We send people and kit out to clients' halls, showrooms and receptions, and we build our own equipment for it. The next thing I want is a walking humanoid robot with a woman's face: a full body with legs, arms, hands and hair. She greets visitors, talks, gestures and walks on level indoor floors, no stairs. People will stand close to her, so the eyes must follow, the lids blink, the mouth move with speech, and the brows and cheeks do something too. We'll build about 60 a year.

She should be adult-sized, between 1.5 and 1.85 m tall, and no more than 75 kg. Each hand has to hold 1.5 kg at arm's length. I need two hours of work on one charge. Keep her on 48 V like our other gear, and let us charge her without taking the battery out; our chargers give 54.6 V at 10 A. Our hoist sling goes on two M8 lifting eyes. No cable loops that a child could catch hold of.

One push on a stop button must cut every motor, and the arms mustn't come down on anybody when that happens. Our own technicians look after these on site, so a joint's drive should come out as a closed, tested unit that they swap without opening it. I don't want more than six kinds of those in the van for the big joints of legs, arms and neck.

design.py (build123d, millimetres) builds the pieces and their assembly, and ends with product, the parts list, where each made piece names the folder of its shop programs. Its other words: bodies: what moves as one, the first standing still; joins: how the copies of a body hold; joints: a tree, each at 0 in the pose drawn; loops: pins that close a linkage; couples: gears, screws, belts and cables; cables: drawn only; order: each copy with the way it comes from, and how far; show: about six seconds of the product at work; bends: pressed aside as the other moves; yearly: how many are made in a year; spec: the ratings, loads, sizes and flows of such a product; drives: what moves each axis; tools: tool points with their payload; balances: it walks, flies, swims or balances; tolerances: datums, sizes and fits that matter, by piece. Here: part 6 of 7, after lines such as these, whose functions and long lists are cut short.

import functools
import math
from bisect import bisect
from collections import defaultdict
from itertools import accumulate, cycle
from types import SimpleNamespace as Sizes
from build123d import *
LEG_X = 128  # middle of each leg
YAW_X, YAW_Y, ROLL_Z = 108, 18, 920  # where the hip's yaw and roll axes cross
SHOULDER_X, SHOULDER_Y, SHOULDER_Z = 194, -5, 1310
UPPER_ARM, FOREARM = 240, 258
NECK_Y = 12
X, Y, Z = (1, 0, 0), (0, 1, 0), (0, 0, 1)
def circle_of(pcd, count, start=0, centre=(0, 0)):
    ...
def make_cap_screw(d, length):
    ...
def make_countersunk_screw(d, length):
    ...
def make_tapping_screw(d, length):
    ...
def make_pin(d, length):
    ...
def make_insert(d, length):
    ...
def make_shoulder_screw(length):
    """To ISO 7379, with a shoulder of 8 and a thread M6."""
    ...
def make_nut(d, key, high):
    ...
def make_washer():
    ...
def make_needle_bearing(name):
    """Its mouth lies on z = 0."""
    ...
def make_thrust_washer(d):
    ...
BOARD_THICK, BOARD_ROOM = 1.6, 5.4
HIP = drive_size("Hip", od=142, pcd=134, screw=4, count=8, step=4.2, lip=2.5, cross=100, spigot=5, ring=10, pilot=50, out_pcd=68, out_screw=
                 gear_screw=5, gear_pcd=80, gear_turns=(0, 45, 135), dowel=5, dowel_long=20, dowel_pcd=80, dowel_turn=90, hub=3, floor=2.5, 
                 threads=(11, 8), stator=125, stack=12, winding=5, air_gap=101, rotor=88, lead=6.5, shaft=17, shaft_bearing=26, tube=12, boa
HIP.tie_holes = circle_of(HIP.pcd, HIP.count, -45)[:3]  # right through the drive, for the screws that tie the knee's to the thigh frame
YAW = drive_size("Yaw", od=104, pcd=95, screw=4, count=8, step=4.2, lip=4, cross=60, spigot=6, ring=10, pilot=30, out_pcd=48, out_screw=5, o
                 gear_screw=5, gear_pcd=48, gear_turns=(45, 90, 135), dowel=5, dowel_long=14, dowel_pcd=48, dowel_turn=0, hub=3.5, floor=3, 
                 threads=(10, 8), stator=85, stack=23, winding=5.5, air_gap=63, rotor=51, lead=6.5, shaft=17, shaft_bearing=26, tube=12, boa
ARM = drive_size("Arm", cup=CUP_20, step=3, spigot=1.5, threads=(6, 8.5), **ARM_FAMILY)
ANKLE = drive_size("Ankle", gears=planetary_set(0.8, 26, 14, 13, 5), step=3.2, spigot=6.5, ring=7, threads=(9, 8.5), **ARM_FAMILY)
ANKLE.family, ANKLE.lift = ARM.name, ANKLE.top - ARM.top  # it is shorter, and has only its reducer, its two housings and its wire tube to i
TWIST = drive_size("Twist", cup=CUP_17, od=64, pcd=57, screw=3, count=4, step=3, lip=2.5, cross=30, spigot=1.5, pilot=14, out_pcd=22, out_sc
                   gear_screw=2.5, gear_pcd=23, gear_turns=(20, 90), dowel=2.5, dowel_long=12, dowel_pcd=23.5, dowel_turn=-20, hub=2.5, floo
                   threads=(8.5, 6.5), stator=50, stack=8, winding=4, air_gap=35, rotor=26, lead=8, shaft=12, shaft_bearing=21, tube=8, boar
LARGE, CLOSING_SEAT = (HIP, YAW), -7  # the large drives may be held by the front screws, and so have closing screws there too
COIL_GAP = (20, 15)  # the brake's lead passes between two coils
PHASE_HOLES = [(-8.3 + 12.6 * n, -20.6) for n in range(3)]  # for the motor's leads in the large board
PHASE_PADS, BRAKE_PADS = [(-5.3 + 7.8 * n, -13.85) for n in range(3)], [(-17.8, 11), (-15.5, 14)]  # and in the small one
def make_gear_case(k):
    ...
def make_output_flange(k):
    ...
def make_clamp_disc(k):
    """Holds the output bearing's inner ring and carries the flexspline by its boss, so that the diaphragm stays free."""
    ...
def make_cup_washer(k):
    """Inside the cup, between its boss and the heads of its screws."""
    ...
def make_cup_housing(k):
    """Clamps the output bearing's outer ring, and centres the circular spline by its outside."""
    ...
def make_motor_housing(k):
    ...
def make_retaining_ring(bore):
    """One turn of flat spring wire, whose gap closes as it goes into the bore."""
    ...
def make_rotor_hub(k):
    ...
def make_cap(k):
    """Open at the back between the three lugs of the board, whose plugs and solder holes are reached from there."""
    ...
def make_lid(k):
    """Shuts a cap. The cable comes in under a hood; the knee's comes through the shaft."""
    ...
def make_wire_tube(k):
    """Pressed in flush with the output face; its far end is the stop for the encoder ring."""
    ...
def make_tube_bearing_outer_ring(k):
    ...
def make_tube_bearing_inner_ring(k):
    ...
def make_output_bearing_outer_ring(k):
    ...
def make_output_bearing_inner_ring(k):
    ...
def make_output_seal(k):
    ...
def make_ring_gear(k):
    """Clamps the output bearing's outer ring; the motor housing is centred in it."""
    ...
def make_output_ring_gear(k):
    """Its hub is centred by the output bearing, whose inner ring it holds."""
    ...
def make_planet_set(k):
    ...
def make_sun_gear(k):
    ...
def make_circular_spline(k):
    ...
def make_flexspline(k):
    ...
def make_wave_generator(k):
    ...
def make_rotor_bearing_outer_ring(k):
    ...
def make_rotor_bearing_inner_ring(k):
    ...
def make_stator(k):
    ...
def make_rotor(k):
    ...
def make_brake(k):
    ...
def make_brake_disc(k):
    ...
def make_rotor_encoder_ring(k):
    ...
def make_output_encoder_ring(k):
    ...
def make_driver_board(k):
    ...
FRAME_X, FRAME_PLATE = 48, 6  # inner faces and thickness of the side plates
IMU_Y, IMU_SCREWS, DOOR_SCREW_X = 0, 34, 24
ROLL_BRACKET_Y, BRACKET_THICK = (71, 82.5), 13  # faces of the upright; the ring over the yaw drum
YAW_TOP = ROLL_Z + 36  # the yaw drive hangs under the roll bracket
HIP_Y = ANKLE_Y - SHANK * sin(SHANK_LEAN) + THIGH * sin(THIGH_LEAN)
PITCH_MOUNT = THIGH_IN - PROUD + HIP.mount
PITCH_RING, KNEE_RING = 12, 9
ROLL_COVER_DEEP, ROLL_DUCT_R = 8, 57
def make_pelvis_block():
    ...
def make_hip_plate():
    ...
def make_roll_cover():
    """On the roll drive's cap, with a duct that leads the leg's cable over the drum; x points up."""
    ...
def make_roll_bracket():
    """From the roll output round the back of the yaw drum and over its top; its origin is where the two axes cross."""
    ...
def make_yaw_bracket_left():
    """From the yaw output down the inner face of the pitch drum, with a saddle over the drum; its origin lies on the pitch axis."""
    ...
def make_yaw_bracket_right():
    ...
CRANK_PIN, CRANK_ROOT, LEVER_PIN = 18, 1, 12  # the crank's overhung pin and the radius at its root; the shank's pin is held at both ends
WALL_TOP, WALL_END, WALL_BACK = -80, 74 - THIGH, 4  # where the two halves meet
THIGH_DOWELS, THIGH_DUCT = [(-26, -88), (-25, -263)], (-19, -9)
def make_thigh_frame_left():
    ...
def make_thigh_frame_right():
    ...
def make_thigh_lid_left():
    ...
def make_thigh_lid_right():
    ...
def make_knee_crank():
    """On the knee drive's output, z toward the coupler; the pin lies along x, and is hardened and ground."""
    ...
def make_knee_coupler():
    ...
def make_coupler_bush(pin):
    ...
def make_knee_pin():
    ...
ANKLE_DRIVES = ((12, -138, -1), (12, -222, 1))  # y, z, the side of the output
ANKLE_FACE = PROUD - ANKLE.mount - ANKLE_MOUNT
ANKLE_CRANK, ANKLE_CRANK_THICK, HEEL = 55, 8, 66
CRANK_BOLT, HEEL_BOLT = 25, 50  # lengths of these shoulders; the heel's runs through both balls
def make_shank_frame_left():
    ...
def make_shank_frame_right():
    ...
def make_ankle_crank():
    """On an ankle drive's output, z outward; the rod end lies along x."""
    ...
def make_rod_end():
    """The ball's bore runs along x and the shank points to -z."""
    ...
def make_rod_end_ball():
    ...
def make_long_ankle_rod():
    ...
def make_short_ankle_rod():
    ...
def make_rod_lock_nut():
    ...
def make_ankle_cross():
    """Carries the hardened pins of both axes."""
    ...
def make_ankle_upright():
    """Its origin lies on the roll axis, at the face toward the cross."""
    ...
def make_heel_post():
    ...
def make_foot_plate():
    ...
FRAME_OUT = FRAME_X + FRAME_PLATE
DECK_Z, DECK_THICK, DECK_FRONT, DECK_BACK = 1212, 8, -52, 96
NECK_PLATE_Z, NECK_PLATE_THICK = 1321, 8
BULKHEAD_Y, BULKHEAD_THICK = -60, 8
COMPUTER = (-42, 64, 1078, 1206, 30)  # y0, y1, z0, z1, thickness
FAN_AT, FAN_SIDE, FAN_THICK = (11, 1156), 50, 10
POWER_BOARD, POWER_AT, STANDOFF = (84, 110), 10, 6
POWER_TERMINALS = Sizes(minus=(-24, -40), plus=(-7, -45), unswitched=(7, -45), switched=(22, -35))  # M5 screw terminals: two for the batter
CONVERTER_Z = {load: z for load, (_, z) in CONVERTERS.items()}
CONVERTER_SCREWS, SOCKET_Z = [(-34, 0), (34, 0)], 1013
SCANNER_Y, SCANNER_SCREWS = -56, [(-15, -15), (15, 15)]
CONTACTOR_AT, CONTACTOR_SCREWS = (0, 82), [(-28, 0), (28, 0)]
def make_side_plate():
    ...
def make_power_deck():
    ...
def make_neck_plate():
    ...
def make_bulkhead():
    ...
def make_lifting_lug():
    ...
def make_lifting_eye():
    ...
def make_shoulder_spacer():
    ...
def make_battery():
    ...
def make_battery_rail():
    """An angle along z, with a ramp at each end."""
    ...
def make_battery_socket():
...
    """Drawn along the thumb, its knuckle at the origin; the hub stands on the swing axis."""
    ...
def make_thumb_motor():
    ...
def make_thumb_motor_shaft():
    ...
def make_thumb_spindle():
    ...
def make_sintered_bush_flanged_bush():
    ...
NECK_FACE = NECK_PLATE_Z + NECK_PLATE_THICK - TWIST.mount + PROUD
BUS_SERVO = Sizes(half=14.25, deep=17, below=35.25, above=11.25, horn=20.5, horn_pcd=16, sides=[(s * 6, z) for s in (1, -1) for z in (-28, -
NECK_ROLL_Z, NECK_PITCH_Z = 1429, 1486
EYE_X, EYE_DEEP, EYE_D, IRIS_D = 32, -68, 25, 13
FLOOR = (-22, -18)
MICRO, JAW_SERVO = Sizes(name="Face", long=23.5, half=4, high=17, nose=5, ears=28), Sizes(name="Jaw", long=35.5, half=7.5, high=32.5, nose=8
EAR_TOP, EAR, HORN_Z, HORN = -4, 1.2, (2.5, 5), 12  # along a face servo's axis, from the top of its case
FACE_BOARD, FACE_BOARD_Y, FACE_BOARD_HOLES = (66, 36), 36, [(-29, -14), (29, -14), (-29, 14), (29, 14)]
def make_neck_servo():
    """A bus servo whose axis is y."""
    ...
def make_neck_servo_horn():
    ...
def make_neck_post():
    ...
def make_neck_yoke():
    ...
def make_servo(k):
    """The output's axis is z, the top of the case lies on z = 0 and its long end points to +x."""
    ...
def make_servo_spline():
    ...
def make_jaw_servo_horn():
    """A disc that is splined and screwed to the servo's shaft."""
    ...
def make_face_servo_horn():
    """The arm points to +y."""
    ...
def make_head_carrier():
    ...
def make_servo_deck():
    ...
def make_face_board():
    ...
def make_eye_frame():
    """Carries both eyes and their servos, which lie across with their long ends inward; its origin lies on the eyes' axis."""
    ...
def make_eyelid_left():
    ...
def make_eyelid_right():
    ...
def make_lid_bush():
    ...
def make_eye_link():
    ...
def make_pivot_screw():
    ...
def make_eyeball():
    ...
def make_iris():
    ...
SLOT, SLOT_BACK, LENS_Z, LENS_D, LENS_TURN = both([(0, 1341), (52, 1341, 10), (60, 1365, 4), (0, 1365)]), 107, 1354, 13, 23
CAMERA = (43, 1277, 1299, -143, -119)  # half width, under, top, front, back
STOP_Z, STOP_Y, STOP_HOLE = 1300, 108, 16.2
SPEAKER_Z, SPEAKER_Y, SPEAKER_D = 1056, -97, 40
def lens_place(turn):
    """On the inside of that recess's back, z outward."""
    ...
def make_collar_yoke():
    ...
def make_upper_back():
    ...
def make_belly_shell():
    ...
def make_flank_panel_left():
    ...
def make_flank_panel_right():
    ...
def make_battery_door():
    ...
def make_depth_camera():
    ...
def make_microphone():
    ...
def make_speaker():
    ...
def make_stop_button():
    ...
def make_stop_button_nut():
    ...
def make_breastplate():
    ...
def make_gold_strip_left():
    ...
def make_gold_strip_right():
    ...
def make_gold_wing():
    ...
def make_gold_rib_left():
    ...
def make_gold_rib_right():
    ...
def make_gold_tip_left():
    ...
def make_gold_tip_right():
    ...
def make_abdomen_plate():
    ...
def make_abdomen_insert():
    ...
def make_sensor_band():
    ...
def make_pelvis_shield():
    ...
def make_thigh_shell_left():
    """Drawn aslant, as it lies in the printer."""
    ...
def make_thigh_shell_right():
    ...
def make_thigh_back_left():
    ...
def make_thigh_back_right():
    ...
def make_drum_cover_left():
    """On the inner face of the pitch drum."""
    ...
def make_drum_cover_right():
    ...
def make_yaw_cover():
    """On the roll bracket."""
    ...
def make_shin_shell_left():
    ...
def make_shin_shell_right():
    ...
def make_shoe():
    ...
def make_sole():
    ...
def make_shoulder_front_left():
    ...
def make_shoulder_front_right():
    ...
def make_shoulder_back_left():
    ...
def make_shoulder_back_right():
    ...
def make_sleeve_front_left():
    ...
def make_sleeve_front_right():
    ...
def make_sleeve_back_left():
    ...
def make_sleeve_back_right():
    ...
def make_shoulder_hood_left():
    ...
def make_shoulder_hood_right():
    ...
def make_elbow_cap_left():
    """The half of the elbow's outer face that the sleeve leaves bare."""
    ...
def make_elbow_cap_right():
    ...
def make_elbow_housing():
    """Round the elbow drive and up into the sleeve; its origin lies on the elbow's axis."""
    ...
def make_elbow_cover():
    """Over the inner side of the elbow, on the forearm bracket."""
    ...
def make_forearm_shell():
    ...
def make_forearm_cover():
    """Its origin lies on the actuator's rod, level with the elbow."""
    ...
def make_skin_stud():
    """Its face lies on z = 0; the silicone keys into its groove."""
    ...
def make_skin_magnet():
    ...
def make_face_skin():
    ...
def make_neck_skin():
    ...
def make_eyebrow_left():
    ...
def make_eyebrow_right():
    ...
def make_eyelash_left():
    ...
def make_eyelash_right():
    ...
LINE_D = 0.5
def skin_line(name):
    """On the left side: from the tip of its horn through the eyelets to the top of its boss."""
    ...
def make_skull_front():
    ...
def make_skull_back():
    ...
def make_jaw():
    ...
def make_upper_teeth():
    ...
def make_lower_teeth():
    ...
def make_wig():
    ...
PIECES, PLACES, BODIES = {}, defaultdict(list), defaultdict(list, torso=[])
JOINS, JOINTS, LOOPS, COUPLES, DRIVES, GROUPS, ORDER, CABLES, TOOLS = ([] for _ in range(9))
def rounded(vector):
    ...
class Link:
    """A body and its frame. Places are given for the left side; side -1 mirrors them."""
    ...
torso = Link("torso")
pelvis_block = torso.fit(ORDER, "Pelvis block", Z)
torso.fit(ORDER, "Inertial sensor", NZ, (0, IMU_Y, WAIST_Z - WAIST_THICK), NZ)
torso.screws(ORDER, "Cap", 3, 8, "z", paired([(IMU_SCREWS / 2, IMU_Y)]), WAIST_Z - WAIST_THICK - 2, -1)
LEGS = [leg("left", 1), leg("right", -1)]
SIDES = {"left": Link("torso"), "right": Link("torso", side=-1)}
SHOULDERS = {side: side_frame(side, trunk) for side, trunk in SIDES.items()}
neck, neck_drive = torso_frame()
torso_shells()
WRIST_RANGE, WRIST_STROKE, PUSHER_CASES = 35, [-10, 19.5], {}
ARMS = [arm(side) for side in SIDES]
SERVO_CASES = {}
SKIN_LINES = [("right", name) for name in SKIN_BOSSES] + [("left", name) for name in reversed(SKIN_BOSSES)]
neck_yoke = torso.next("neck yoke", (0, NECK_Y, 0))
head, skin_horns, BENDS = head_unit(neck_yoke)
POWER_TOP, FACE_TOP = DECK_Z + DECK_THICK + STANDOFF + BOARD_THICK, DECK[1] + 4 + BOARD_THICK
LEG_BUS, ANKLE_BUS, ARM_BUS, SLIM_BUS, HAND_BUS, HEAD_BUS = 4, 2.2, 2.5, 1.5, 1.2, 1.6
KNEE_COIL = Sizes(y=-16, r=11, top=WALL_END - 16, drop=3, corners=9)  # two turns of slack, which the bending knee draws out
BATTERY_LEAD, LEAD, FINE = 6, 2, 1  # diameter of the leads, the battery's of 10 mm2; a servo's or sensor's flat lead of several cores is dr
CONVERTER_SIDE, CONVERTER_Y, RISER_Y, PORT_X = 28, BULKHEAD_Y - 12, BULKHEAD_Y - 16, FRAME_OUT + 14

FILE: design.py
def cable(d, *way, finish="black rubber"):
    """way: a link, corners in its coordinates, the next link, and so on. Corners are rounded to five diameters where there is room, thick cables less."""
    stops = []
    for item in way:
        if isinstance(item, Link):
            link = item
        else:
            stops.append((link.body, link.point(item)))
    sides = [b - a for (_, a), (_, b) in zip(stops, stops[1:])]
    reaches = [0, *(min(5 * d, max(10, 3.3 * d)) * math.tan(math.radians(a.get_angle(b) / 2)) for a, b in zip(sides, sides[1:])), 0]
    shares = [min(1, side.length / (a + b + 0.2)) for side, a, b in zip(sides, reaches, reaches[1:])]
    through = []
    for k, (body, here) in enumerate(stops):
        reach = reaches[k] * min(shares[max(k - 1, 0) : k + 1])
        for side, sense in [(sides[j], s) for j, s in ((k - 1, -1), (k, 1)) if 0 <= j < len(sides)]:
            point = here + side.normalized() * sense * reach
            if not through or math.dist(through[-1][1], point) > 0.6:
                through.append([body, rounded(point), rounded(side.normalized())])
    CABLES.append({"d": d, "finish": finish, "through": through})


def twin(d, aside, *way):
    """Two leads side by side: out and back, or a pair of cores each; aside: the direction from one to the other."""
    for s, finish in ((1, "red rubber"), (-1, "black rubber")):
        shift = Vector(aside).normalized() * s * 0.6 * d
        cable(d, *(item if isinstance(item, Link) else tuple(Vector(item) + shift) for item in way), finish=finish)


def board_plug(x, y, rise):
    """Up from a plug of the power board."""
    return [(x, y + POWER_AT, POWER_TOP), (x, y + POWER_AT, POWER_TOP + rise)]


def plug_level(k):
    return k.board_z - BOARD_THICK - (2.2 if k in LARGE else 1.4)


def plug_in(drive, over=3.8):
    """Over the cap and into the far plug."""
    k = drive.k
    return [drive.case, (k.plug_x + 12, 2, k.cap_end - over), (k.plug_x + 4, 2, k.cap_end - over), (-3, 2, plug_level(k)), (-k.plug_x, 2, plug_level(k))]


def through_shaft(drive, x, y):
    return [drive.case, (x, y, drive.k.housing_end + 10), Link(drive.out.body, drive.case.frame), (x, y, -6)]


def plug_out(drive):
    """From the near plug through the hollow shaft."""
    k = drive.k
    return [drive.case, (k.plug_x, 1, plug_level(k) - 0.6), (-1.5, 1, plug_level(k) - 0.6), *through_shaft(drive, -1.5, 1)]


def past_board(drive, over=3.8, y=-1.8):
    """Over the cap and through the hollow shaft."""
    k = drive.k
    return [drive.case, (k.plug_x + 12, y, k.cap_end - over), (0, y, k.cap_end - over), *through_shaft(drive, 0, y)]

def motor_leads(drive, brake=False):
    k, z = drive.k, drive.k.housing_end + 0.2
    for x, y in PHASE_HOLES if k.board == HIP.board else PHASE_PADS:
        coil = -math.sqrt((k.air_gap / 2 + 2.5) ** 2 - x**2)
        cable(1.4 if k.board == HIP.board else 0.7, drive.case, (-x, coil, k.housing_end + 1.5), (-x, coil + 2, z), (-x, y - 2, z), (-x, y, k.board_z), finish="copper")
    for x, y in BRAKE_PADS * brake:
        start, gap = Vector(-x, y).normalized() * (k.air_gap - 1) / 2, Vector(COIL_GAP) + Vector(-x - 16.6, y - 12.5) / 4
        cable(0.6, drive.case, (start.X, start.Y, k.web_end - 1.5), (gap.X, gap.Y, k.web_end - 1.5), (gap.X, gap.Y, z), (-x, y, k.board_z), finish="red rubber")


def leg_cables(leg):
    roller, yawer, pitcher, kneer, upper, lower = leg.drives
    top, inner, level = YAW_TOP - ROLL_Z + BRACKET_THICK + 2.1, PITCH_MOUNT - PITCH_RING - 2.1, plug_level(HIP) - 0.6
    leg_y, yaw_y, duct_z, duct_y = ROLL_BRACKET_Y[0] - YAW_Y + 5.5, YAW_Y - HIP_Y, HIP.od / 2 + 18, THIGH_DUCT[1] - 2.5
    cable(LEG_BUS, leg.pelvis, *board_plug(36, -16, 22), (60, 30, 1249), (60, 67.5, 1210), (60, 67.5, 1080), (62, 90, 1040), (66, 92, 1000), (YAW_X, 100, ROLL_Z + ROLL_DUCT_R),
          roller.case, (ROLL_DUCT_R, 1, YAW.cap_end - 3), *plug_in(roller, 3))
    cable(LEG_BUS, *plug_out(roller), leg.roll, (0, leg_y, 0), (0, leg_y, top), (0, 34, top), *plug_in(yawer, 5))
    cable(LEG_BUS, *plug_out(yawer), leg.yaw, (YAW_X - LEG_X, yaw_y, duct_z), (inner, yaw_y, duct_z + 3.5), (inner, yaw_y - 1, HIP.nose / 2 - 3), (inner + 6, yaw_y - 2, 44), *plug_in(pitcher, 2.5))
    cable(LEG_BUS, *plug_out(pitcher), Link(kneer.out.body, kneer.case.frame), (1.5, 2, -6), kneer.case, (1.5, 2, HIP.housing_end + 10), (1.5, 2, level), (-HIP.plug_x, 2, level))
    coil = [(x, y, KNEE_COIL.top - n * KNEE_COIL.drop) for n, (x, y) in zip(range(KNEE_COIL.corners), cycle(circle_of(2 * math.sqrt(2) * KNEE_COIL.r, 4, 225, (0, KNEE_COIL.y))))]
    cable(ANKLE_BUS, *plug_out(kneer), leg.thigh, (0, 0, -1), (0, duct_y, -40), (0, duct_y, WALL_END - 10), *coil,
          leg.shank, (0, -27, 12), (0, -29, -30), (22, -29, -52), (37, 12, -82), *plug_in(upper))
    cable(ANKLE_BUS, *plug_out(upper), leg.shank, (-ANKLE_FACE - ANKLE_CRANK_THICK - 3.5, *ANKLE_DRIVES[0][:2]), *plug_in(lower))
    for drive in leg.drives:
        motor_leads(drive)


def arm_ways(arm, u):
    """The ways from the torso to each drive of an arm, for a cable that lies u beside the middle."""
    face, out = ARM_YAW_FACE - ELBOW_TOP - 14, ELBOW_MOUNT + ARM_PLATE + 1.5
    return [[arm.trunk, (38, SHOULDER_Y + u, SHOULDER_Z - 24.5), (FRAME_OUT + 4, SHOULDER_Y + u, SHOULDER_Z - 24.5)],
            [arm.shoulder, (-41.5, 0, u), (-42.3, SHOULDER_MOUNT + ARM_PLATE + 3, u)],
            [arm.upper, (u, ARM_LEG_Y[0] - 4, 0), (u, ARM_LEG_Y[0] - 3, -61), (u, ARM_LEG_Y[1], -71)],
            [arm.elbow, (0, u, face), (out + 1, u, face)],
            [arm.fore, (FOREARM_LEG_X[0] - 1.8, u, 0), (FOREARM_LEG_X[0] - 1.8, u, -36), (FOREARM_LEG_X[1], u, -43)]]


def hand_cables(arm):
    side, top, tail = PUSH_X - PUSH_HALF, KNUCKLE_Z + sum(PUSHER[:2]), sum(PUSHER[:2]) - PUSHER_PIVOT
    cases = [PUSHER_CASES[f"{arm.side} {name} finger"] for name in FINGER_NAMES]
    cable(SLIM_BUS, arm.twist, (side, -16, -128), (side - 5.5, -16, -128), (side - 5.5, 16, -128), (side, 16, -128))
    cable(HAND_BUS, arm.twist, (side, 12, -170), (side - 7, 12, -176), (side - 7, 9, -FOREARM + 20), (side - 6, 8.5, -FOREARM),
          arm.hand, (-4, 5, -12), (0, 0, -22), (1, 0, -40), (PUSHER_X, -4, top + 6), cases[1], (0, 1, tail))
    for a, b in zip(cases, cases[1:]):
        cable(FINE, a, (3, 3, tail), (3, 3, tail + 5), b, (3, -3, tail + 5), (3, -3, tail))
    (motor, channel), (hub, wrist_duct) = THUMB_DUCTS
    twin(FINE, (1, -2, 0), cases[1], (0, -2, tail), (0, -2, tail + 5), arm.hand, channel, tuple(Vector(motor) + (Vector(channel) - Vector(motor)) / 10))
    cable(FINE, cases[2], (-2, -3, tail), arm.hand, (PUSHER_X - 2, 4, top + 8), wrist_duct, hub, (*SWING_AT, WRIST_BASE[1] + 3),
          arm.thumb, (22, 0, 61), (20, 0, 54), (16, 0, 49.5), PUSHER_CASES[f"{arm.side} thumb"], (PUSHER[2], 0, 2.5))


def arm_cables(arm):
    starts = [[arm.trunk, *board_plug(35, -3, 24)], *map(plug_out, arm.drives)]
    for start, way, drive in zip(starts, arm_ways(arm, 1.2), arm.drives):
        cable(ARM_BUS, *start, *way, *plug_in(drive))
        motor_leads(drive, drive.k is ARM)
    low, riser = CONVERTER_Z["hands"], (38, RISER_Y)
    cable(SLIM_BUS, arm.trunk, (CONVERTER_SIDE, RISER_Y, low), (*riser, low), (*riser, 1270), *(item for way, drive in zip(arm_ways(arm, -1.2), arm.drives) for item in way + past_board(drive)),
          arm.twist, (-2.5, 0, TWIST_FACE - 6), (-6, 0, TWIST_FACE - 16), (-8, -9, -134), (-8, -12, -144), (PUSH_X - PUSH_HALF, -12, -150))
    hand_cables(arm)


def port(z):
    """Round the front of a side plate into its computer."""
    return [(PORT_X - 4, BULKHEAD_Y - 12, z), (PORT_X, BULKHEAD_Y, z), (PORT_X, COMPUTER[0], z)]


def torso_cables():
    left, right, top, supply = *SIDES.values(), DECK_Z + DECK_THICK + 44, CONVERTER_Z["computers"] + 14
    k = POWER_TERMINALS
    for trunk, terminal, pole, finish in ((left, k.plus, k.switched, "red rubber"), (right, k.minus, k.unswitched, "black rubber")):
        cable(BATTERY_LEAD, trunk, (14.5, BULKHEAD_Y - 10, SOCKET_Z), (45, BULKHEAD_Y - 10, SOCKET_Z), (45, BULKHEAD_Y - 8, 1268), torso, *board_plug(*terminal, 42)[::-1], finish=finish)
        cable(BATTERY_LEAD, torso, *board_plug(*pole, 56), trunk, (12, 30, top + 22), (12, CONTACTOR_AT[1], top + 22), (12, CONTACTOR_AT[1], top), finish="red rubber")
        cable(LEAD, trunk, (CONVERTER_SIDE, CONVERTER_Y, supply), (50, RISER_Y - 4, supply), *port(supply), finish="red rubber")
        fan_x, fan_top = FRAME_OUT + COMPUTER[4] + FAN_THICK / 2, FAN_AT[1] + FAN_SIDE / 2
        twin(FINE, Y, trunk, (fan_x, FAN_AT[0], fan_top), (fan_x, FAN_AT[0], COMPUTER[3] - 6), (PORT_X + 4, FAN_AT[0], COMPUTER[3] - 6), (PORT_X + 4, FAN_AT[0], COMPUTER[3] - 14))
    face, hoop = BULKHEAD_Y - 20, BULKHEAD_Y - 28
    for plug, x, load in ((board_plug(3.4, -3, 32), 3, "computers"), (board_plug(-35, 10, 34), -12, "neck")):
        cable(LEAD, torso, *plug, (x, hoop, plug[1][2]), (x, hoop, CONVERTER_Z[load] + 8), (x, face, CONVERTER_Z[load] + 8), finish="red rubber")
    for x, start, end in ((-12, "neck", "face"), (-24, "face", "hands")):
        high, low = CONVERTER_Z[start] - 8, CONVERTER_Z[end] + 8
        cable(LEAD, torso, (x, face, high), (x, hoop, high), (x, hoop, low), (x, face, low), finish="red rubber")
    twin(FINE, X, torso, *board_plug(-7, 47, 22), (-7, CONTACTOR_AT[1] - 13, POWER_TOP + 22))
    twin(LEAD, X, torso, *board_plug(-22, 47, 45), (0, 66, STOP_Z), (0, STOP_Y - 26, STOP_Z))
    for x, y, at in ((7, 49, 38), (27, 40, 30)):
        cable(FINE, left, *board_plug(x, y, 22), (FRAME_X - 6, at, POWER_TOP + 22), (PORT_X, at, POWER_TOP + 22), (PORT_X, at, COMPUTER[3] - 14))
    cable(LEAD, left, (PORT_X, -18, COMPUTER[3] - 14), (PORT_X, -18, 1253), right, (PORT_X, -18, 1253), (PORT_X, -18, COMPUTER[3] - 14))
    cable(FINE, left, (CONVERTER_SIDE, CONVERTER_Y, CONVERTER_Z["hands"] + 18), (50, RISER_Y - 6, 1072), *port(1098))
    cable(LEAD, left, (0, IMU_Y - 12, 978), (0, RISER_Y - 6, 978), (46, RISER_Y - 8, 1000), (56, RISER_Y - 6, 1122), *port(1128))
    cable(LEAD, left, (19, SCANNER_Y - 6, 1341), (40, RISER_Y + 4, 1341), (52, RISER_Y - 2, 1196), *port(1184))
    cable(LEAD, right, (20, CAMERA[4], 1288), (20, -100, 1288), (52, RISER_Y - 4, 1196), *port(1184))
    twin(FINE, (-1, 1, 1), right, (12, SPEAKER_Y + 10, SPEAKER_Z), (44, SPEAKER_Y + 10, SPEAKER_Z), (56, RISER_Y - 6, 1092), *port(1098))
    for turn, z in ((LENS_TURN, 1166), (-LENS_TURN, 1174)):
        twin(FINE, X, Link("torso", lens_place(turn)), (0, 0, -5), (0, 0, -11), (0, -34, -8), right, (44, RISER_Y - 8, z + 50), (54, RISER_Y - 6, z + 6), *port(z))


def head_cables():
    post, under, slot_z, deck_hole = neck.next("neck", (0, NECK_Y, 0)), NECK_PLATE_Z - 16, NECK_FACE + 6, 12
    cable(SLIM_BUS, torso, *board_plug(35, 10, 30), (6, NECK_Y + 34, under), *plug_in(neck_drive))
    motor_leads(neck_drive)
    for load, u in (("face", -1), ("neck", 1)):
        z, riser = CONVERTER_Z[load] + 14, (-36 - 2 * u, RISER_Y - 4 - u)
        way = [torso, (-CONVERTER_SIDE, RISER_Y, z), (*riser, z), (*riser, 1296), (-16 + 2 * u, NECK_Y + 42, 1300), *past_board(neck_drive, y=-1.2 - u), post, (1.2 + u, 0, slot_z), (1.6 * u, 30, slot_z)]
        if load == "neck":
            cable(HEAD_BUS, *way, (2, 30, slot_z + 15), (2, BUS_SERVO.deep, slot_z + 15))
        else:
            cable(HEAD_BUS, *way, (-2, 33, NECK_ROLL_Z), neck_yoke, (-12, 30, NECK_ROLL_Z + 26), (-31, 8, NECK_PITCH_Z - 22), (-32, 0, NECK_PITCH_Z),
                  head, (-32, 30, FLOOR[0]), (-32, 30, 0), (-22, 66, 14), (-16, 64, FACE_TOP + 24), (-16, FACE_BOARD_Y + 13, FACE_TOP + 24), (-16, FACE_BOARD_Y + 13, FACE_TOP))
    plugs_z = NECK_PITCH_Z - 27
    cable(HAND_BUS, post, (8, BUS_SERVO.deep, slot_z + 18), (8, 30, slot_z + 18), (3, 32, NECK_ROLL_Z), neck_yoke, (12, 30, NECK_ROLL_Z + 24), (28, 14, plugs_z), (28, 5, plugs_z), (BUS_SERVO.deep, 5, plugs_z))
    cable(FINE, neck_yoke, (BUS_SERVO.deep, -5, plugs_z), (31, -5, plugs_z), (32, 0, NECK_PITCH_Z),
          head, (32, 30, FLOOR[0]), (32, 30, 0), (22, 66, 14), (18, 64, FACE_TOP + 12), (18, FACE_BOARD_Y + 13.5, FACE_TOP + 12), (18, FACE_BOARD_Y + 13.5, FACE_TOP))

    def servo_plug(n):
        x, y = -21 + 8.2 * (n % 6), FACE_BOARD_Y - 13.5 + 6.5 * (n // 6)
        return [(x, y, FACE_TOP + 9 + n // 6 * 4), (x, y, FACE_TOP)]

    for n, ((side, name), horn) in enumerate(zip(SKIN_LINES, skin_horns)):
        cable(FINE, SERVO_CASES[f"{side} {name}"], (MICRO.long - MICRO.nose - 2, 0, 0), (MICRO.long - MICRO.nose - 2, 0, 9), head, *servo_plug(n))
        s, (start, *way) = SIDES[side].side, skin_line(name)
        cable(LINE_D, horn, (-0.8, -s * HORN, HORN_Z[1]), Link(horn.body, head.frame, s), start, Link("head", head.frame, s), *way, finish="white plastic")
    for n, name in enumerate(("right lid", "right eye", "eye pitch", "left eye", "left lid", "jaw")):
        (x, y), case = circle_of(5, 6, (150, 198, 246, 342, 30, 294)[n], (0, deck_hole))[0], SERVO_CASES[name]
        if name == "jaw":
            way = [case, (4, 0, -JAW_SERVO.high), (4, 0, -JAW_SERVO.high - 14), head, (x, y, -32)]
        elif name.endswith("eye"):
            way = [Link(case.body, head.frame, SIDES[name.split()[0]].side), (20, EYE_DEEP + MICRO.half, -29), (20, EYE_DEEP + 14, -29), head, (x * 4, -40, -28), (x, y, -28)]
        else:
            way = [case, (MICRO.long - MICRO.nose, 0, -13), (MICRO.long - MICRO.nose + 12, 0, -13), head, (x, y, 8)]
        cable(FINE, *way, (x, y, FACE_TOP + 13), *servo_plug(6 + n))


for limb in LEGS:
    leg_cables(limb)
for limb in ARMS:
    arm_cables(limb)
torso_cables()
head_cables()


LEG_AXES = ("hip roll", "hip yaw", "hip pitch", "knee", "upper ankle", "lower ankle")
ARM_AXES = ("shoulder pitch", "shoulder roll", "arm yaw", "elbow", "forearm twist", "front wrist push", "back wrist push")
HEAD_AXES = ("neck yaw", "neck roll", "neck pitch", "jaw")
STEP, STAND = (4, 8, -24, 36, 10, 8), (0,) * len(LEG_AXES)


def moves(side, axes, values):
    return {f"{side} {axis}".strip(): value for axis, value in zip(axes, values)}


GREETING = [moves("", HEAD_AXES, (-22, 6, -4, 10)) | moves("right", ARM_AXES, (-36, 18, -18, 62, 40, 7, 3)) | moves("left", LEG_AXES, STEP),
            moves("", HEAD_AXES, (0, 0, 0, 0)) | moves("left", ARM_AXES, (-24, 12, 16, 36, -30)) | moves("left", LEG_AXES, STAND) | moves("right", LEG_AXES, STEP)]


# Pairs of dowels: the pieces are screwed up, their holes are finished together, and they are marked as a set
REAMED_TOGETHER = [*([f"{k.name} output flange", f"{k.name} clamp disc"] for k in (ARM, TWIST)),
                   *([f"Thigh frame {side}", f"Thigh lid {side}"] for side in SIDES), ["Pelvis block", "Hip plate"]]


def copies(name, shape):
    return [place * shape for place in PLACES[name]]


if __name__ == "__main__":
    assembly = Compound(children=[
        *copies("Pelvis block", make_pelvis_block()),  # Pelvis block
        *copies("Inertial sensor", make_inertial_sensor()),  # Inertial sensor
        *copies("Cap screw M3x8, thread lock", make_cap_screw(3, 8)),  # Cap screw M3x8, thread lock
        *copies("Hip plate", make_hip_plate()),  # Hip plate
        *copies("Yaw gear case", make_gear_case(YAW)),  # Yaw gear case
        *copies("Yaw output bearing outer ring", make_output_bearing_outer_ring(YAW)),  # Yaw output bearing outer ring
        *copies("Yaw output bearing inner ring", make_output_bearing_inner_ring(YAW)),  # Yaw output bearing inner ring
        *copies("Yaw output seal", make_output_seal(YAW)),  # Yaw output seal
        *copies("Yaw output flange", make_output_flange(YAW)),  # Yaw output flange
        *copies("Yaw wire tube", make_wire_tube(YAW)),  # Yaw wire tube
        *copies("Yaw ring gear", make_ring_gear(YAW)),  # Yaw ring gear
        *copies("Yaw output ring gear", make_output_ring_gear(YAW)),  # Yaw output ring gear
        *copies("Yaw planet set", make_planet_set(YAW)),  # Yaw planet set
        *copies("Hard pin 5x14", make_pin(5, 14)),  # Hard pin 5x14
        *copies("Cap screw M5x10, thread lock", make_cap_screw(5, 10)),  # Cap screw M5x10, thread lock
        *copies("Yaw motor housing", make_motor_housing(YAW)),  # Yaw motor housing
        *copies("Yaw rotor bearing outer ring", make_rotor_bearing_outer_ring(YAW)),  # Yaw rotor bearing outer ring
        *copies("Yaw rotor bearing inner ring", make_rotor_bearing_inner_ring(YAW)),  # Yaw rotor bearing inner ring
        *copies("Retaining ring 26", make_retaining_ring(26)),  # Retaining ring 26
        *copies("Yaw stator", make_stator(YAW)),  # Yaw stator
        *copies("Yaw rotor hub", make_rotor_hub(YAW)),  # Yaw rotor hub
        *copies("Yaw tube bearing outer ring", make_tube_bearing_outer_ring(YAW)),  # Yaw tube bearing outer ring
        *copies("Yaw tube bearing inner ring", make_tube_bearing_inner_ring(YAW)),  # Yaw tube bearing inner ring
        *copies("Yaw rotor", make_rotor(YAW)),  # Yaw rotor
        *copies("Yaw rotor encoder ring", make_rotor_encoder_ring(YAW)),  # Yaw rotor encoder ring
        *copies("Yaw sun gear", make_sun_gear(YAW)),  # Yaw sun gear
        *copies("Cap screw M2.5x25, thread lock", make_cap_screw(2.5, 25)),  # Cap screw M2.5x25, thread lock
        *copies("Yaw output encoder ring", make_output_encoder_ring(YAW)),  # Yaw output encoder ring
        *copies("Yaw cap", make_cap(YAW)),  # Yaw cap
        *copies("Hip driver board", make_driver_board(HIP)),  # Hip driver board
        *copies("Cap screw M2x4, thread lock", make_cap_screw(2, 4)),  # Cap screw M2x4, thread lock
        *copies("Countersunk screw M2.5x6, thread lock", make_countersunk_screw(2.5, 6)),  # Countersunk screw M2.5x6, thread lock
        *copies("Cap screw M4x8, thread lock", make_cap_screw(4, 8)),  # Cap screw M4x8, thread lock
        *copies("Cap screw M4x40, thread lock", make_cap_screw(4, 40)),  # Cap screw M4x40, thread lock
        *copies("Roll cover", make_roll_cover()),  # Roll cover
        *copies("Cap screw M2x6, thread lock", make_cap_screw(2, 6)),  # Cap screw M2x6, thread lock
        *copies("Roll bracket", make_roll_bracket()),  # Roll bracket
        *copies("Cap screw M5x20, thread lock", make_cap_screw(5, 20)),  # Cap screw M5x20, thread lock
        *copies("Cap screw M4x30, thread lock", make_cap_screw(4, 30)),  # Cap screw M4x30, thread lock
        *copies("Cap screw M4x22, thread lock", make_cap_screw(4, 22)),  # Cap screw M4x22, thread lock
        *copies("Yaw bracket left", make_yaw_bracket_left()),  # Yaw bracket left
        *copies("Hip gear case", make_gear_case(HIP)),  # Hip gear case
        *copies("Hip output bearing outer ring", make_output_bearing_outer_ring(HIP)),  # Hip output bearing outer ring
        *copies("Hip output bearing inner ring", make_output_bearing_inner_ring(HIP)),  # Hip output bearing inner ring
        *copies("Hip output seal", make_output_seal(HIP)),  # Hip output seal
        *copies("Hip output flange", make_output_flange(HIP)),  # Hip output flange
        *copies("Hip wire tube", make_wire_tube(HIP)),  # Hip wire tube
        *copies("Hip ring gear", make_ring_gear(HIP)),  # Hip ring gear
        *copies("Hip output ring gear", make_output_ring_gear(HIP)),  # Hip output ring gear
        *copies("Hip planet set", make_planet_set(HIP)),  # Hip planet set
        *copies("Hard pin 5x20", make_pin(5, 20)),  # Hard pin 5x20
        *copies("Cap screw M5x8, thread lock", make_cap_screw(5, 8)),  # Cap screw M5x8, thread lock
        *copies("Hip motor housing", make_motor_housing(HIP)),  # Hip motor housing
        *copies("Hip rotor bearing outer ring", make_rotor_bearing_outer_ring(HIP)),  # Hip rotor bearing outer ring
        *copies("Hip rotor bearing inner ring", make_rotor_bearing_inner_ring(HIP)),  # Hip rotor bearing inner ring
        *copies("Hip stator", make_stator(HIP)),  # Hip stator
        *copies("Hip rotor hub", make_rotor_hub(HIP)),  # Hip rotor hub
        *copies("Hip tube bearing outer ring", make_tube_bearing_outer_ring(HIP)),  # Hip tube bearing outer ring
        *copies("Hip tube bearing inner ring", make_tube_bearing_inner_ring(HIP)),  # Hip tube bearing inner ring
        *copies("Hip rotor", make_rotor(HIP)),  # Hip rotor
        *copies("Hip rotor encoder ring", make_rotor_encoder_ring(HIP)),  # Hip rotor encoder ring
        *copies("Hip sun gear", make_sun_gear(HIP)),  # Hip sun gear
        *copies("Hip output encoder ring", make_output_encoder_ring(HIP)),  # Hip output encoder ring
        *copies("Hip cap", make_cap(HIP)),  # Hip cap
        *copies("Cap screw M4x20, thread lock", make_cap_screw(4, 20)),  # Cap screw M4x20, thread lock
        *copies("Thigh frame left", make_thigh_frame_left()),  # Thigh frame left
        *copies("Countersunk screw M5x14, thread lock", make_countersunk_screw(5, 14)),  # Countersunk screw M5x14, thread lock
        *copies("Pin 5x16", make_pin(5, 16)),  # Pin 5x16
        *copies("Needle bearing BK2012", make_needle_bearing("BK2012")),  # Needle bearing BK2012
        *copies("Shank frame left", make_shank_frame_left()),  # Shank frame left
        *copies("Knee pin", make_knee_pin()),  # Knee pin
        *copies("Ankle cross", make_ankle_cross()),  # Ankle cross
        *copies("Hard pin 12x25", make_pin(12, 25)),  # Hard pin 12x25
        *copies("Thrust washer 12", make_thrust_washer(12)),  # Thrust washer 12
        *copies("Hard pin 12x45", make_pin(12, 45)),  # Hard pin 12x45
        *copies("Needle bearing BK1210", make_needle_bearing("BK1210")),  # Needle bearing BK1210
        *copies("Ankle upright", make_ankle_upright()),  # Ankle upright
        *copies("Foot plate", make_foot_plate()),  # Foot plate
        *copies("Heel post", make_heel_post()),  # Heel post
        *copies("Countersunk screw M5x20, thread lock", make_countersunk_screw(5, 20)),  # Countersunk screw M5x20, thread lock
        *copies("Shoe", make_shoe()),  # Shoe
        *copies("Insert M4", make_insert(4, 6)),  # Insert M4
        *copies("Countersunk screw M4x18, thread lock", make_countersunk_screw(4, 18)),  # Countersunk screw M4x18, thread lock
        *copies("Sole", make_sole()),  # Sole
        *copies("Ankle gear case", make_gear_case(ANKLE)),  # Ankle gear case
        *copies("Arm output bearing outer ring", make_output_bearing_outer_ring(ARM)),  # Arm output bearing outer ring
        *copies("Arm output bearing inner ring", make_output_bearing_inner_ring(ARM)),  # Arm output bearing inner ring
        *copies("Arm output seal", make_output_seal(ARM)),  # Arm output seal
        *copies("Arm output flange", make_output_flange(ARM)),  # Arm output flange
        *copies("Ankle wire tube", make_wire_tube(ANKLE)),  # Ankle wire tube
        *copies("Arm ring gear", make_ring_gear(ANKLE)),  # Arm ring gear
        *copies("Arm output ring gear", make_output_ring_gear(ANKLE)),  # Arm output ring gear
        *copies("Arm planet set", make_planet_set(ANKLE)),  # Arm planet set
        *copies("Hard pin 4x14", make_pin(4, 14)),  # Hard pin 4x14
        *copies("Cap screw M4x10, thread lock", make_cap_screw(4, 10)),  # Cap screw M4x10, thread lock
        *copies("Ankle motor housing", make_motor_housing(ANKLE)),  # Ankle motor housing
        *copies("Arm rotor bearing outer ring", make_rotor_bearing_outer_ring(ARM)),  # Arm rotor bearing outer ring
        *copies("Arm rotor bearing inner ring", make_rotor_bearing_inner_ring(ARM)),  # Arm rotor bearing inner ring
        *copies("Retaining ring 21", make_retaining_ring(21)),  # Retaining ring 21
        *copies("Hard pin 3x12", make_pin(3, 12)),  # Hard pin 3x12
        *copies("Arm stator", make_stator(ARM)),  # Arm stator
        *copies("Arm rotor hub", make_rotor_hub(ARM)),  # Arm rotor hub
        *copies("Arm tube bearing outer ring", make_tube_bearing_outer_ring(ARM)),  # Arm tube bearing outer ring
        *copies("Arm tube bearing inner ring", make_tube_bearing_inner_ring(ARM)),  # Arm tube bearing inner ring
        *copies("Arm rotor", make_rotor(ARM)),  # Arm rotor
        *copies("Arm rotor encoder ring", make_rotor_encoder_ring(ARM)),  # Arm rotor encoder ring
        *copies("Arm sun gear", make_sun_gear(ANKLE)),  # Arm sun gear
        *copies("Cap screw M3x30, thread lock", make_cap_screw(3, 30)),  # Cap screw M3x30, thread lock
        *copies("Arm output encoder ring", make_output_encoder_ring(ARM)),  # Arm output encoder ring
        *copies("Arm cap", make_cap(ARM)),  # Arm cap
        *copies("Arm driver board", make_driver_board(ARM)),  # Arm driver board
        *copies("Cap screw M3x14, thread lock", make_cap_screw(3, 14)),  # Cap screw M3x14, thread lock
        *copies("Arm lid", make_lid(ARM)),  # Arm lid
        *copies("Countersunk screw M2x4, thread lock", make_countersunk_screw(2, 4)),  # Countersunk screw M2x4, thread lock
        *copies("Long ankle rod", make_long_ankle_rod()),  # Long ankle rod
        *copies("Rod lock nut", make_rod_lock_nut()),  # Rod lock nut
        *copies("Rod end", make_rod_end()),  # Rod end
        *copies("Rod end ball", make_rod_end_ball()),  # Rod end ball
        *copies("Ankle crank", make_ankle_crank()),  # Ankle crank
        *copies("Shoulder screw 8x25", make_shoulder_screw(CRANK_BOLT)),  # Shoulder screw 8x25
        *copies("Washer M6", make_washer()),  # Washer M6
        *copies("Nut M6, thread lock", make_nut(6, 10, 5.2)),  # Nut M6, thread lock
        *copies("Countersunk screw M4x14, thread lock", make_countersunk_screw(4, 14)),  # Countersunk screw M4x14, thread lock
        *copies("Short ankle rod", make_short_ankle_rod()),  # Short ankle rod
        *copies("Shoulder screw 8x50", make_shoulder_screw(HEEL_BOLT)),  # Shoulder screw 8x50
        *copies("Thrust washer 20", make_thrust_washer(20)),  # Thrust washer 20
        *copies("Knee coupler", make_knee_coupler()),  # Knee coupler
        *copies("Crank bush", make_coupler_bush(CRANK_PIN)),  # Crank bush
        *copies("Coupler bush", make_coupler_bush(LEVER_PIN)),  # Coupler bush
        *copies("Hard pin 12x28", make_pin(12, 28)),  # Hard pin 12x28
        *copies("Thigh lid left", make_thigh_lid_left()),  # Thigh lid left
        *copies("Hip lid", make_lid(HIP)),  # Hip lid
        *copies("Knee crank", make_knee_crank()),  # Knee crank
        *copies("Cap screw M4x80, thread lock", make_cap_screw(4, 80)),  # Cap screw M4x80, thread lock
        *copies("Yaw cover", make_yaw_cover()),  # Yaw cover
        *copies("Drum cover left", make_drum_cover_left()),  # Drum cover left
        *copies("Thigh back left", make_thigh_back_left()),  # Thigh back left
        *copies("Thigh shell left", make_thigh_shell_left()),  # Thigh shell left
        *copies("Cap screw M4x55, thread lock", make_cap_screw(4, 55)),  # Cap screw M4x55, thread lock
        *copies("Shin shell left", make_shin_shell_left()),  # Shin shell left
        *copies("Cap screw M3x10, thread lock", make_cap_screw(3, 10)),  # Cap screw M3x10, thread lock
        *copies("Hard pin 6x20", make_pin(6, 20)),  # Hard pin 6x20
        *copies("Cap screw M6x20, thread lock", make_cap_screw(6, 20)),  # Cap screw M6x20, thread lock
        *copies("Yaw bracket right", make_yaw_bracket_right()),  # Yaw bracket right
        *copies("Thigh frame right", make_thigh_frame_right()),  # Thigh frame right
        *copies("Shank frame right", make_shank_frame_right()),  # Shank frame right
        *copies("Thigh lid right", make_thigh_lid_right()),  # Thigh lid right
        *copies("Drum cover right", make_drum_cover_right()),  # Drum cover right
        *copies("Thigh back right", make_thigh_back_right()),  # Thigh back right
        *copies("Thigh shell right", make_thigh_shell_right()),  # Thigh shell right
        *copies("Shin shell right", make_shin_shell_right()),  # Shin shell right
        *copies("Side plate", make_side_plate()),  # Side plate
        *copies("Shoulder spacer", make_shoulder_spacer()),  # Shoulder spacer
        *copies("Arm gear case", make_gear_case(ARM)),  # Arm gear case
        *copies("Arm wire tube", make_wire_tube(ARM)),  # Arm wire tube
        *copies("Arm circular spline", make_circular_spline(ARM)),  # Arm circular spline
        *copies("Arm flexspline", make_flexspline(ARM)),  # Arm flexspline
        *copies("Arm clamp disc", make_clamp_disc(ARM)),  # Arm clamp disc
        *copies("Arm cup housing", make_cup_housing(ARM)),  # Arm cup housing
        *copies("Arm cup washer", make_cup_washer(ARM)),  # Arm cup washer
        *copies("Arm motor housing", make_motor_housing(ARM)),  # Arm motor housing
        *copies("Arm brake", make_brake(ARM)),  # Arm brake
        *copies("Arm brake disc", make_brake_disc(ARM)),  # Arm brake disc
        *copies("Arm wave generator", make_wave_generator(ARM)),  # Arm wave generator
        *copies("Cap screw M3x35, thread lock", make_cap_screw(3, 35)),  # Cap screw M3x35, thread lock
        *copies("Lifting lug", make_lifting_lug()),  # Lifting lug
        *copies("Cap screw M5x16, thread lock", make_cap_screw(5, 16)),  # Cap screw M5x16, thread lock
        *copies("Motion computer", make_computer()),  # Motion computer
        *copies("Fan", make_fan()),  # Fan
        *copies("Cap screw M3x16, thread lock", make_cap_screw(3, 16)),  # Cap screw M3x16, thread lock
        *copies("Speech computer", make_computer()),  # Speech computer
        *copies("Battery rail", make_battery_rail()),  # Battery rail
        *copies("Bulkhead", make_bulkhead()),  # Bulkhead
        *copies("Converter 24 V", make_converter()),  # Converter 24 V
        *copies("Converter 12 V", make_converter()),  # Converter 12 V

        *copies("Converter 6 V", make_converter()),  # Converter 6 V
        *copies("Battery socket", make_battery_socket()),  # Battery socket
        *copies("Cap screw M4x12, thread lock", make_cap_screw(4, 12)),  # Cap screw M4x12, thread lock
        *copies("Power deck", make_power_deck()),  # Power deck
        *copies("Board spacer", make_board_spacer()),  # Board spacer
        *copies("Power board", make_power_board()),  # Power board
        *copies("Contactor", make_contactor()),  # Contactor
        *copies("Neck plate", make_neck_plate()),  # Neck plate
        *copies("Twist gear case", make_gear_case(TWIST)),  # Twist gear case
        *copies("Twist output bearing outer ring", make_output_bearing_outer_ring(TWIST)),  # Twist output bearing outer ring
        *copies("Twist output bearing inner ring", make_output_bearing_inner_ring(TWIST)),  # Twist output bearing inner ring
        *copies("Twist output seal", make_output_seal(TWIST)),  # Twist output seal
        *copies("Twist output flange", make_output_flange(TWIST)),  # Twist output flange
        *copies("Twist wire tube", make_wire_tube(TWIST)),  # Twist wire tube
        *copies("Twist circular spline", make_circular_spline(TWIST)),  # Twist circular spline
        *copies("Twist flexspline", make_flexspline(TWIST)),  # Twist flexspline
        *copies("Twist clamp disc", make_clamp_disc(TWIST)),  # Twist clamp disc
        *copies("Hard pin 2.5x12", make_pin(2.5, 12)),  # Hard pin 2.5x12
        *copies("Cap screw M2.5x10, thread lock", make_cap_screw(2.5, 10)),  # Cap screw M2.5x10, thread lock
        *copies("Twist cup housing", make_cup_housing(TWIST)),  # Twist cup housing
        *copies("Twist cup washer", make_cup_washer(TWIST)),  # Twist cup washer
        *copies("Twist motor housing", make_motor_housing(TWIST)),  # Twist motor housing
        *copies("Twist rotor bearing outer ring", make_rotor_bearing_outer_ring(TWIST)),  # Twist rotor bearing outer ring
        *copies("Twist rotor bearing inner ring", make_rotor_bearing_inner_ring(TWIST)),  # Twist rotor bearing inner ring
        *copies("Twist stator", make_stator(TWIST)),  # Twist stator
        *copies("Twist rotor hub", make_rotor_hub(TWIST)),  # Twist rotor hub
        *copies("Twist tube bearing outer ring", make_tube_bearing_outer_ring(TWIST)),  # Twist tube bearing outer ring
        *copies("Twist tube bearing inner ring", make_tube_bearing_inner_ring(TWIST)),  # Twist tube bearing inner ring
        *copies("Twist rotor", make_rotor(TWIST)),  # Twist rotor
        *copies("Twist rotor encoder ring", make_rotor_encoder_ring(TWIST)),  # Twist rotor encoder ring
        *copies("Twist wave generator", make_wave_generator(TWIST)),  # Twist wave generator
        *copies("Twist output encoder ring", make_output_encoder_ring(TWIST)),  # Twist output encoder ring
        *copies("Twist cap", make_cap(TWIST)),  # Twist cap
        *copies("Twist lid", make_lid(TWIST)),  # Twist lid
        *copies("Scanner", make_scanner()),  # Scanner
        *copies("Belly shell", make_belly_shell()),  # Belly shell
        *copies("Speaker", make_speaker()),  # Speaker
        *copies("Abdomen insert", make_abdomen_insert()),  # Abdomen insert
        *copies("Abdomen plate", make_abdomen_plate()),  # Abdomen plate
        *copies("Sensor band", make_sensor_band()),  # Sensor band
        *copies("Pelvis shield", make_pelvis_shield()),  # Pelvis shield
        *copies("Gold rib left", make_gold_rib_left()),  # Gold rib left
        *copies("Gold rib right", make_gold_rib_right()),  # Gold rib right
        *copies("Collar yoke", make_collar_yoke()),  # Collar yoke
        *copies("Microphone", make_microphone()),  # Microphone
        *copies("Breastplate", make_breastplate()),  # Breastplate
        *copies("Gold wing", make_gold_wing()),  # Gold wing
        *copies("Depth camera", make_depth_camera()),  # Depth camera
        *copies("Gold strip left", make_gold_strip_left()),  # Gold strip left
        *copies("Gold strip right", make_gold_strip_right()),  # Gold strip right
        *copies("Upper back", make_upper_back()),  # Upper back
        *copies("Stop button", make_stop_button()),  # Stop button
        *copies("Stop button nut", make_stop_button_nut()),  # Stop button nut
        *copies("Flank panel left", make_flank_panel_left()),  # Flank panel left
        *copies("Gold tip left", make_gold_tip_left()),  # Gold tip left
        *copies("Lifting eye", make_lifting_eye()),  # Lifting eye
        *copies("Flank panel right", make_flank_panel_right()),  # Flank panel right
        *copies("Gold tip right", make_gold_tip_right()),  # Gold tip right
        *copies("Battery", make_battery()),  # Battery
        *copies("Battery door", make_battery_door()),  # Battery door
        *copies("Shoulder bracket", make_shoulder_bracket()),  # Shoulder bracket
        *copies("Cap screw M4x18, thread lock", make_cap_screw(4, 18)),  # Cap screw M4x18, thread lock
        *copies("Shoulder hood left", make_shoulder_hood_left()),  # Shoulder hood left
        *copies("Upper arm bracket", make_upper_arm_bracket()),  # Upper arm bracket
        *copies("Cap screw M4x14, thread lock", make_cap_screw(4, 14)),  # Cap screw M4x14, thread lock
        *copies("Elbow bracket", make_elbow_bracket()),  # Elbow bracket
        *copies("Elbow housing", make_elbow_housing()),  # Elbow housing
        *copies("Tapping screw 2.9x16", make_tapping_screw(2.9, 16)),  # Tapping screw 2.9x16
        *copies("Forearm bracket", make_forearm_bracket()),  # Forearm bracket
        *copies("Forearm frame", make_forearm_frame()),  # Forearm frame
        *copies("Hard pin 3x16", make_pin(3, 16)),  # Hard pin 3x16
        *copies("Forearm shell", make_forearm_shell()),  # Forearm shell
        *copies("Elbow cover", make_elbow_cover()),  # Elbow cover
        *copies("Elbow cap left", make_elbow_cap_left()),  # Elbow cap left
        *copies("Cap screw M2.5x6, thread lock", make_cap_screw(2.5, 6)),  # Cap screw M2.5x6, thread lock
        *copies("Shoulder front left", make_shoulder_front_left()),  # Shoulder front left
        *copies("Insert M3", make_insert(3, 5)),  # Insert M3
        *copies("Shoulder back left", make_shoulder_back_left()),  # Shoulder back left
        *copies("Cap screw M3x20, thread lock", make_cap_screw(3, 20)),  # Cap screw M3x20, thread lock
        *copies("Sleeve front left", make_sleeve_front_left()),  # Sleeve front left
        *copies("Sleeve back left", make_sleeve_back_left()),  # Sleeve back left
        *copies("Wrist cross", make_wrist_cross()),  # Wrist cross
        *copies("Pin 4x26", make_pin(4, 26)),  # Pin 4x26
        *copies("Palm left", make_palm_left()),  # Palm left
        *copies("Finger tip phalanx", make_tip_phalanx(FINGER)),  # Finger tip phalanx
        *copies("Finger coupling link", make_coupling_link(FINGER)),  # Finger coupling link
        *copies("Knurled pin 2x8", make_pin(2, 8)),  # Knurled pin 2x8
        *copies("Finger first phalanx", make_first_phalanx(FINGER)),  # Finger first phalanx
        *copies("Knurled pin 3x16", make_pin(3, 16)),  # Knurled pin 3x16
        *copies("Finger actuator", make_finger_actuator()),  # Finger actuator
        *copies("Finger actuator rod", make_finger_actuator_rod()),  # Finger actuator rod
        *copies("Pin 2x16", make_pin(2, 16)),  # Pin 2x16
        *copies("Knurled pin 3x80", make_pin(3, 80)),  # Knurled pin 3x80
        *copies("Knurled pin 2x80", make_pin(2, 80)),  # Knurled pin 2x80
        *copies("Knurled pin 2x74", make_pin(2, 74)),  # Knurled pin 2x74
        *copies("Hand back left", make_hand_back_left()),  # Hand back left
        *copies("Tapping screw 2.2x6.5", make_tapping_screw(2.2, 6.5)),  # Tapping screw 2.2x6.5
        *copies("Thumb bone", make_thumb_bone()),  # Thumb bone
        *copies("Thumb tip phalanx", make_tip_phalanx(THUMB)),  # Thumb tip phalanx
        *copies("Thumb coupling link", make_coupling_link(THUMB)),  # Thumb coupling link
        *copies("Thumb first phalanx", make_first_phalanx(THUMB)),  # Thumb first phalanx
        *copies("Knurled pin 3x20", make_pin(3, 20)),  # Knurled pin 3x20
        *copies("Knurled pin 2x20", make_pin(2, 20)),  # Knurled pin 2x20
        *copies("Thumb motor", make_thumb_motor()),  # Thumb motor
        *copies("Thumb motor shaft", make_thumb_motor_shaft()),  # Thumb motor shaft
        *copies("Thumb bush", make_sintered_bush_flanged_bush()),  # Thumb bush
        *copies("Thumb spindle", make_thumb_spindle()),  # Thumb spindle
        *copies("Wrist yoke", make_wrist_yoke()),  # Wrist yoke
        *copies("Pin 4x14", make_pin(4, 14)),  # Pin 4x14
        *copies("Wrist actuator", make_wrist_actuator()),  # Wrist actuator
        *copies("Wrist actuator rod", make_wrist_actuator_rod()),  # Wrist actuator rod
        *copies("Wrist link", make_wrist_link()),  # Wrist link
        *copies("Wrist link ball", make_wrist_link_ball()),  # Wrist link ball
        *copies("Cap screw M4x16, thread lock", make_cap_screw(4, 16)),  # Cap screw M4x16, thread lock
        *copies("Forearm cover", make_forearm_cover()),  # Forearm cover
        *copies("Shoulder hood right", make_shoulder_hood_right()),  # Shoulder hood right
        *copies("Elbow cap right", make_elbow_cap_right()),  # Elbow cap right
        *copies("Shoulder front right", make_shoulder_front_right()),  # Shoulder front right
        *copies("Shoulder back right", make_shoulder_back_right()),  # Shoulder back right
        *copies("Sleeve front right", make_sleeve_front_right()),  # Sleeve front right
        *copies("Sleeve back right", make_sleeve_back_right()),  # Sleeve back right
        *copies("Palm right", make_palm_right()),  # Palm right
        *copies("Hand back right", make_hand_back_right()),  # Hand back right
        *copies("Neck post", make_neck_post()),  # Neck post
        *copies("Neck servo", make_neck_servo()),  # Neck servo
        *copies("Neck servo horn", make_neck_servo_horn()),  # Neck servo horn
        *copies("Neck yoke", make_neck_yoke()),  # Neck yoke
        *copies("Neck skin", make_neck_skin()),  # Neck skin
        *copies("Head carrier", make_head_carrier()),  # Head carrier
        *copies("Jaw servo", make_servo(JAW_SERVO)),  # Jaw servo
        *copies("Jaw servo horn", make_jaw_servo_horn()),  # Jaw servo horn
        *copies("Eye frame", make_eye_frame()),  # Eye frame
        *copies("Face servo", make_servo(MICRO)),  # Face servo
        *copies("Face servo spline", make_servo_spline()),  # Face servo spline
        *copies("Knurled pin 2x30", make_pin(2, 30)),  # Knurled pin 2x30
        *copies("Face servo horn", make_face_servo_horn()),  # Face servo horn
        *copies("Eye link", make_eye_link()),  # Eye link
        *copies("Pivot screw", make_pivot_screw()),  # Pivot screw
        *copies("Lid bush", make_lid_bush()),  # Lid bush
        *copies("Eyeball", make_eyeball()),  # Eyeball
        *copies("Iris", make_iris()),  # Iris
        *copies("Eyelid left", make_eyelid_left()),  # Eyelid left
        *copies("Eyelid right", make_eyelid_right()),  # Eyelid right
        *copies("Jaw", make_jaw()),  # Jaw
        *copies("Lower teeth", make_lower_teeth()),  # Lower teeth
        *copies("Skin magnet", make_skin_magnet()),  # Skin magnet
        *copies("Servo deck", make_servo_deck()),  # Servo deck
        *copies("Face board", make_face_board()),  # Face board
        *copies("Skull front", make_skull_front()),  # Skull front
        *copies("Upper teeth", make_upper_teeth()),  # Upper teeth
        *copies("Face skin", make_face_skin()),  # Face skin
        *copies("Skin stud", make_skin_stud()),  # Skin stud
        *copies("Skull back", make_skull_back()),  # Skull back
        *copies("Eyebrow left", make_eyebrow_left()),  # Eyebrow left
        *copies("Eyelash left", make_eyelash_left()),  # Eyelash left
        *copies("Eyebrow right", make_eyebrow_right()),  # Eyebrow right
        *copies("Eyelash right", make_eyelash_right()),  # Eyelash right
        *copies("Wig", make_wig()),  # Wig
    ])

product = {
    "name": "Female-faced humanoid android",
    "yearly": 60,
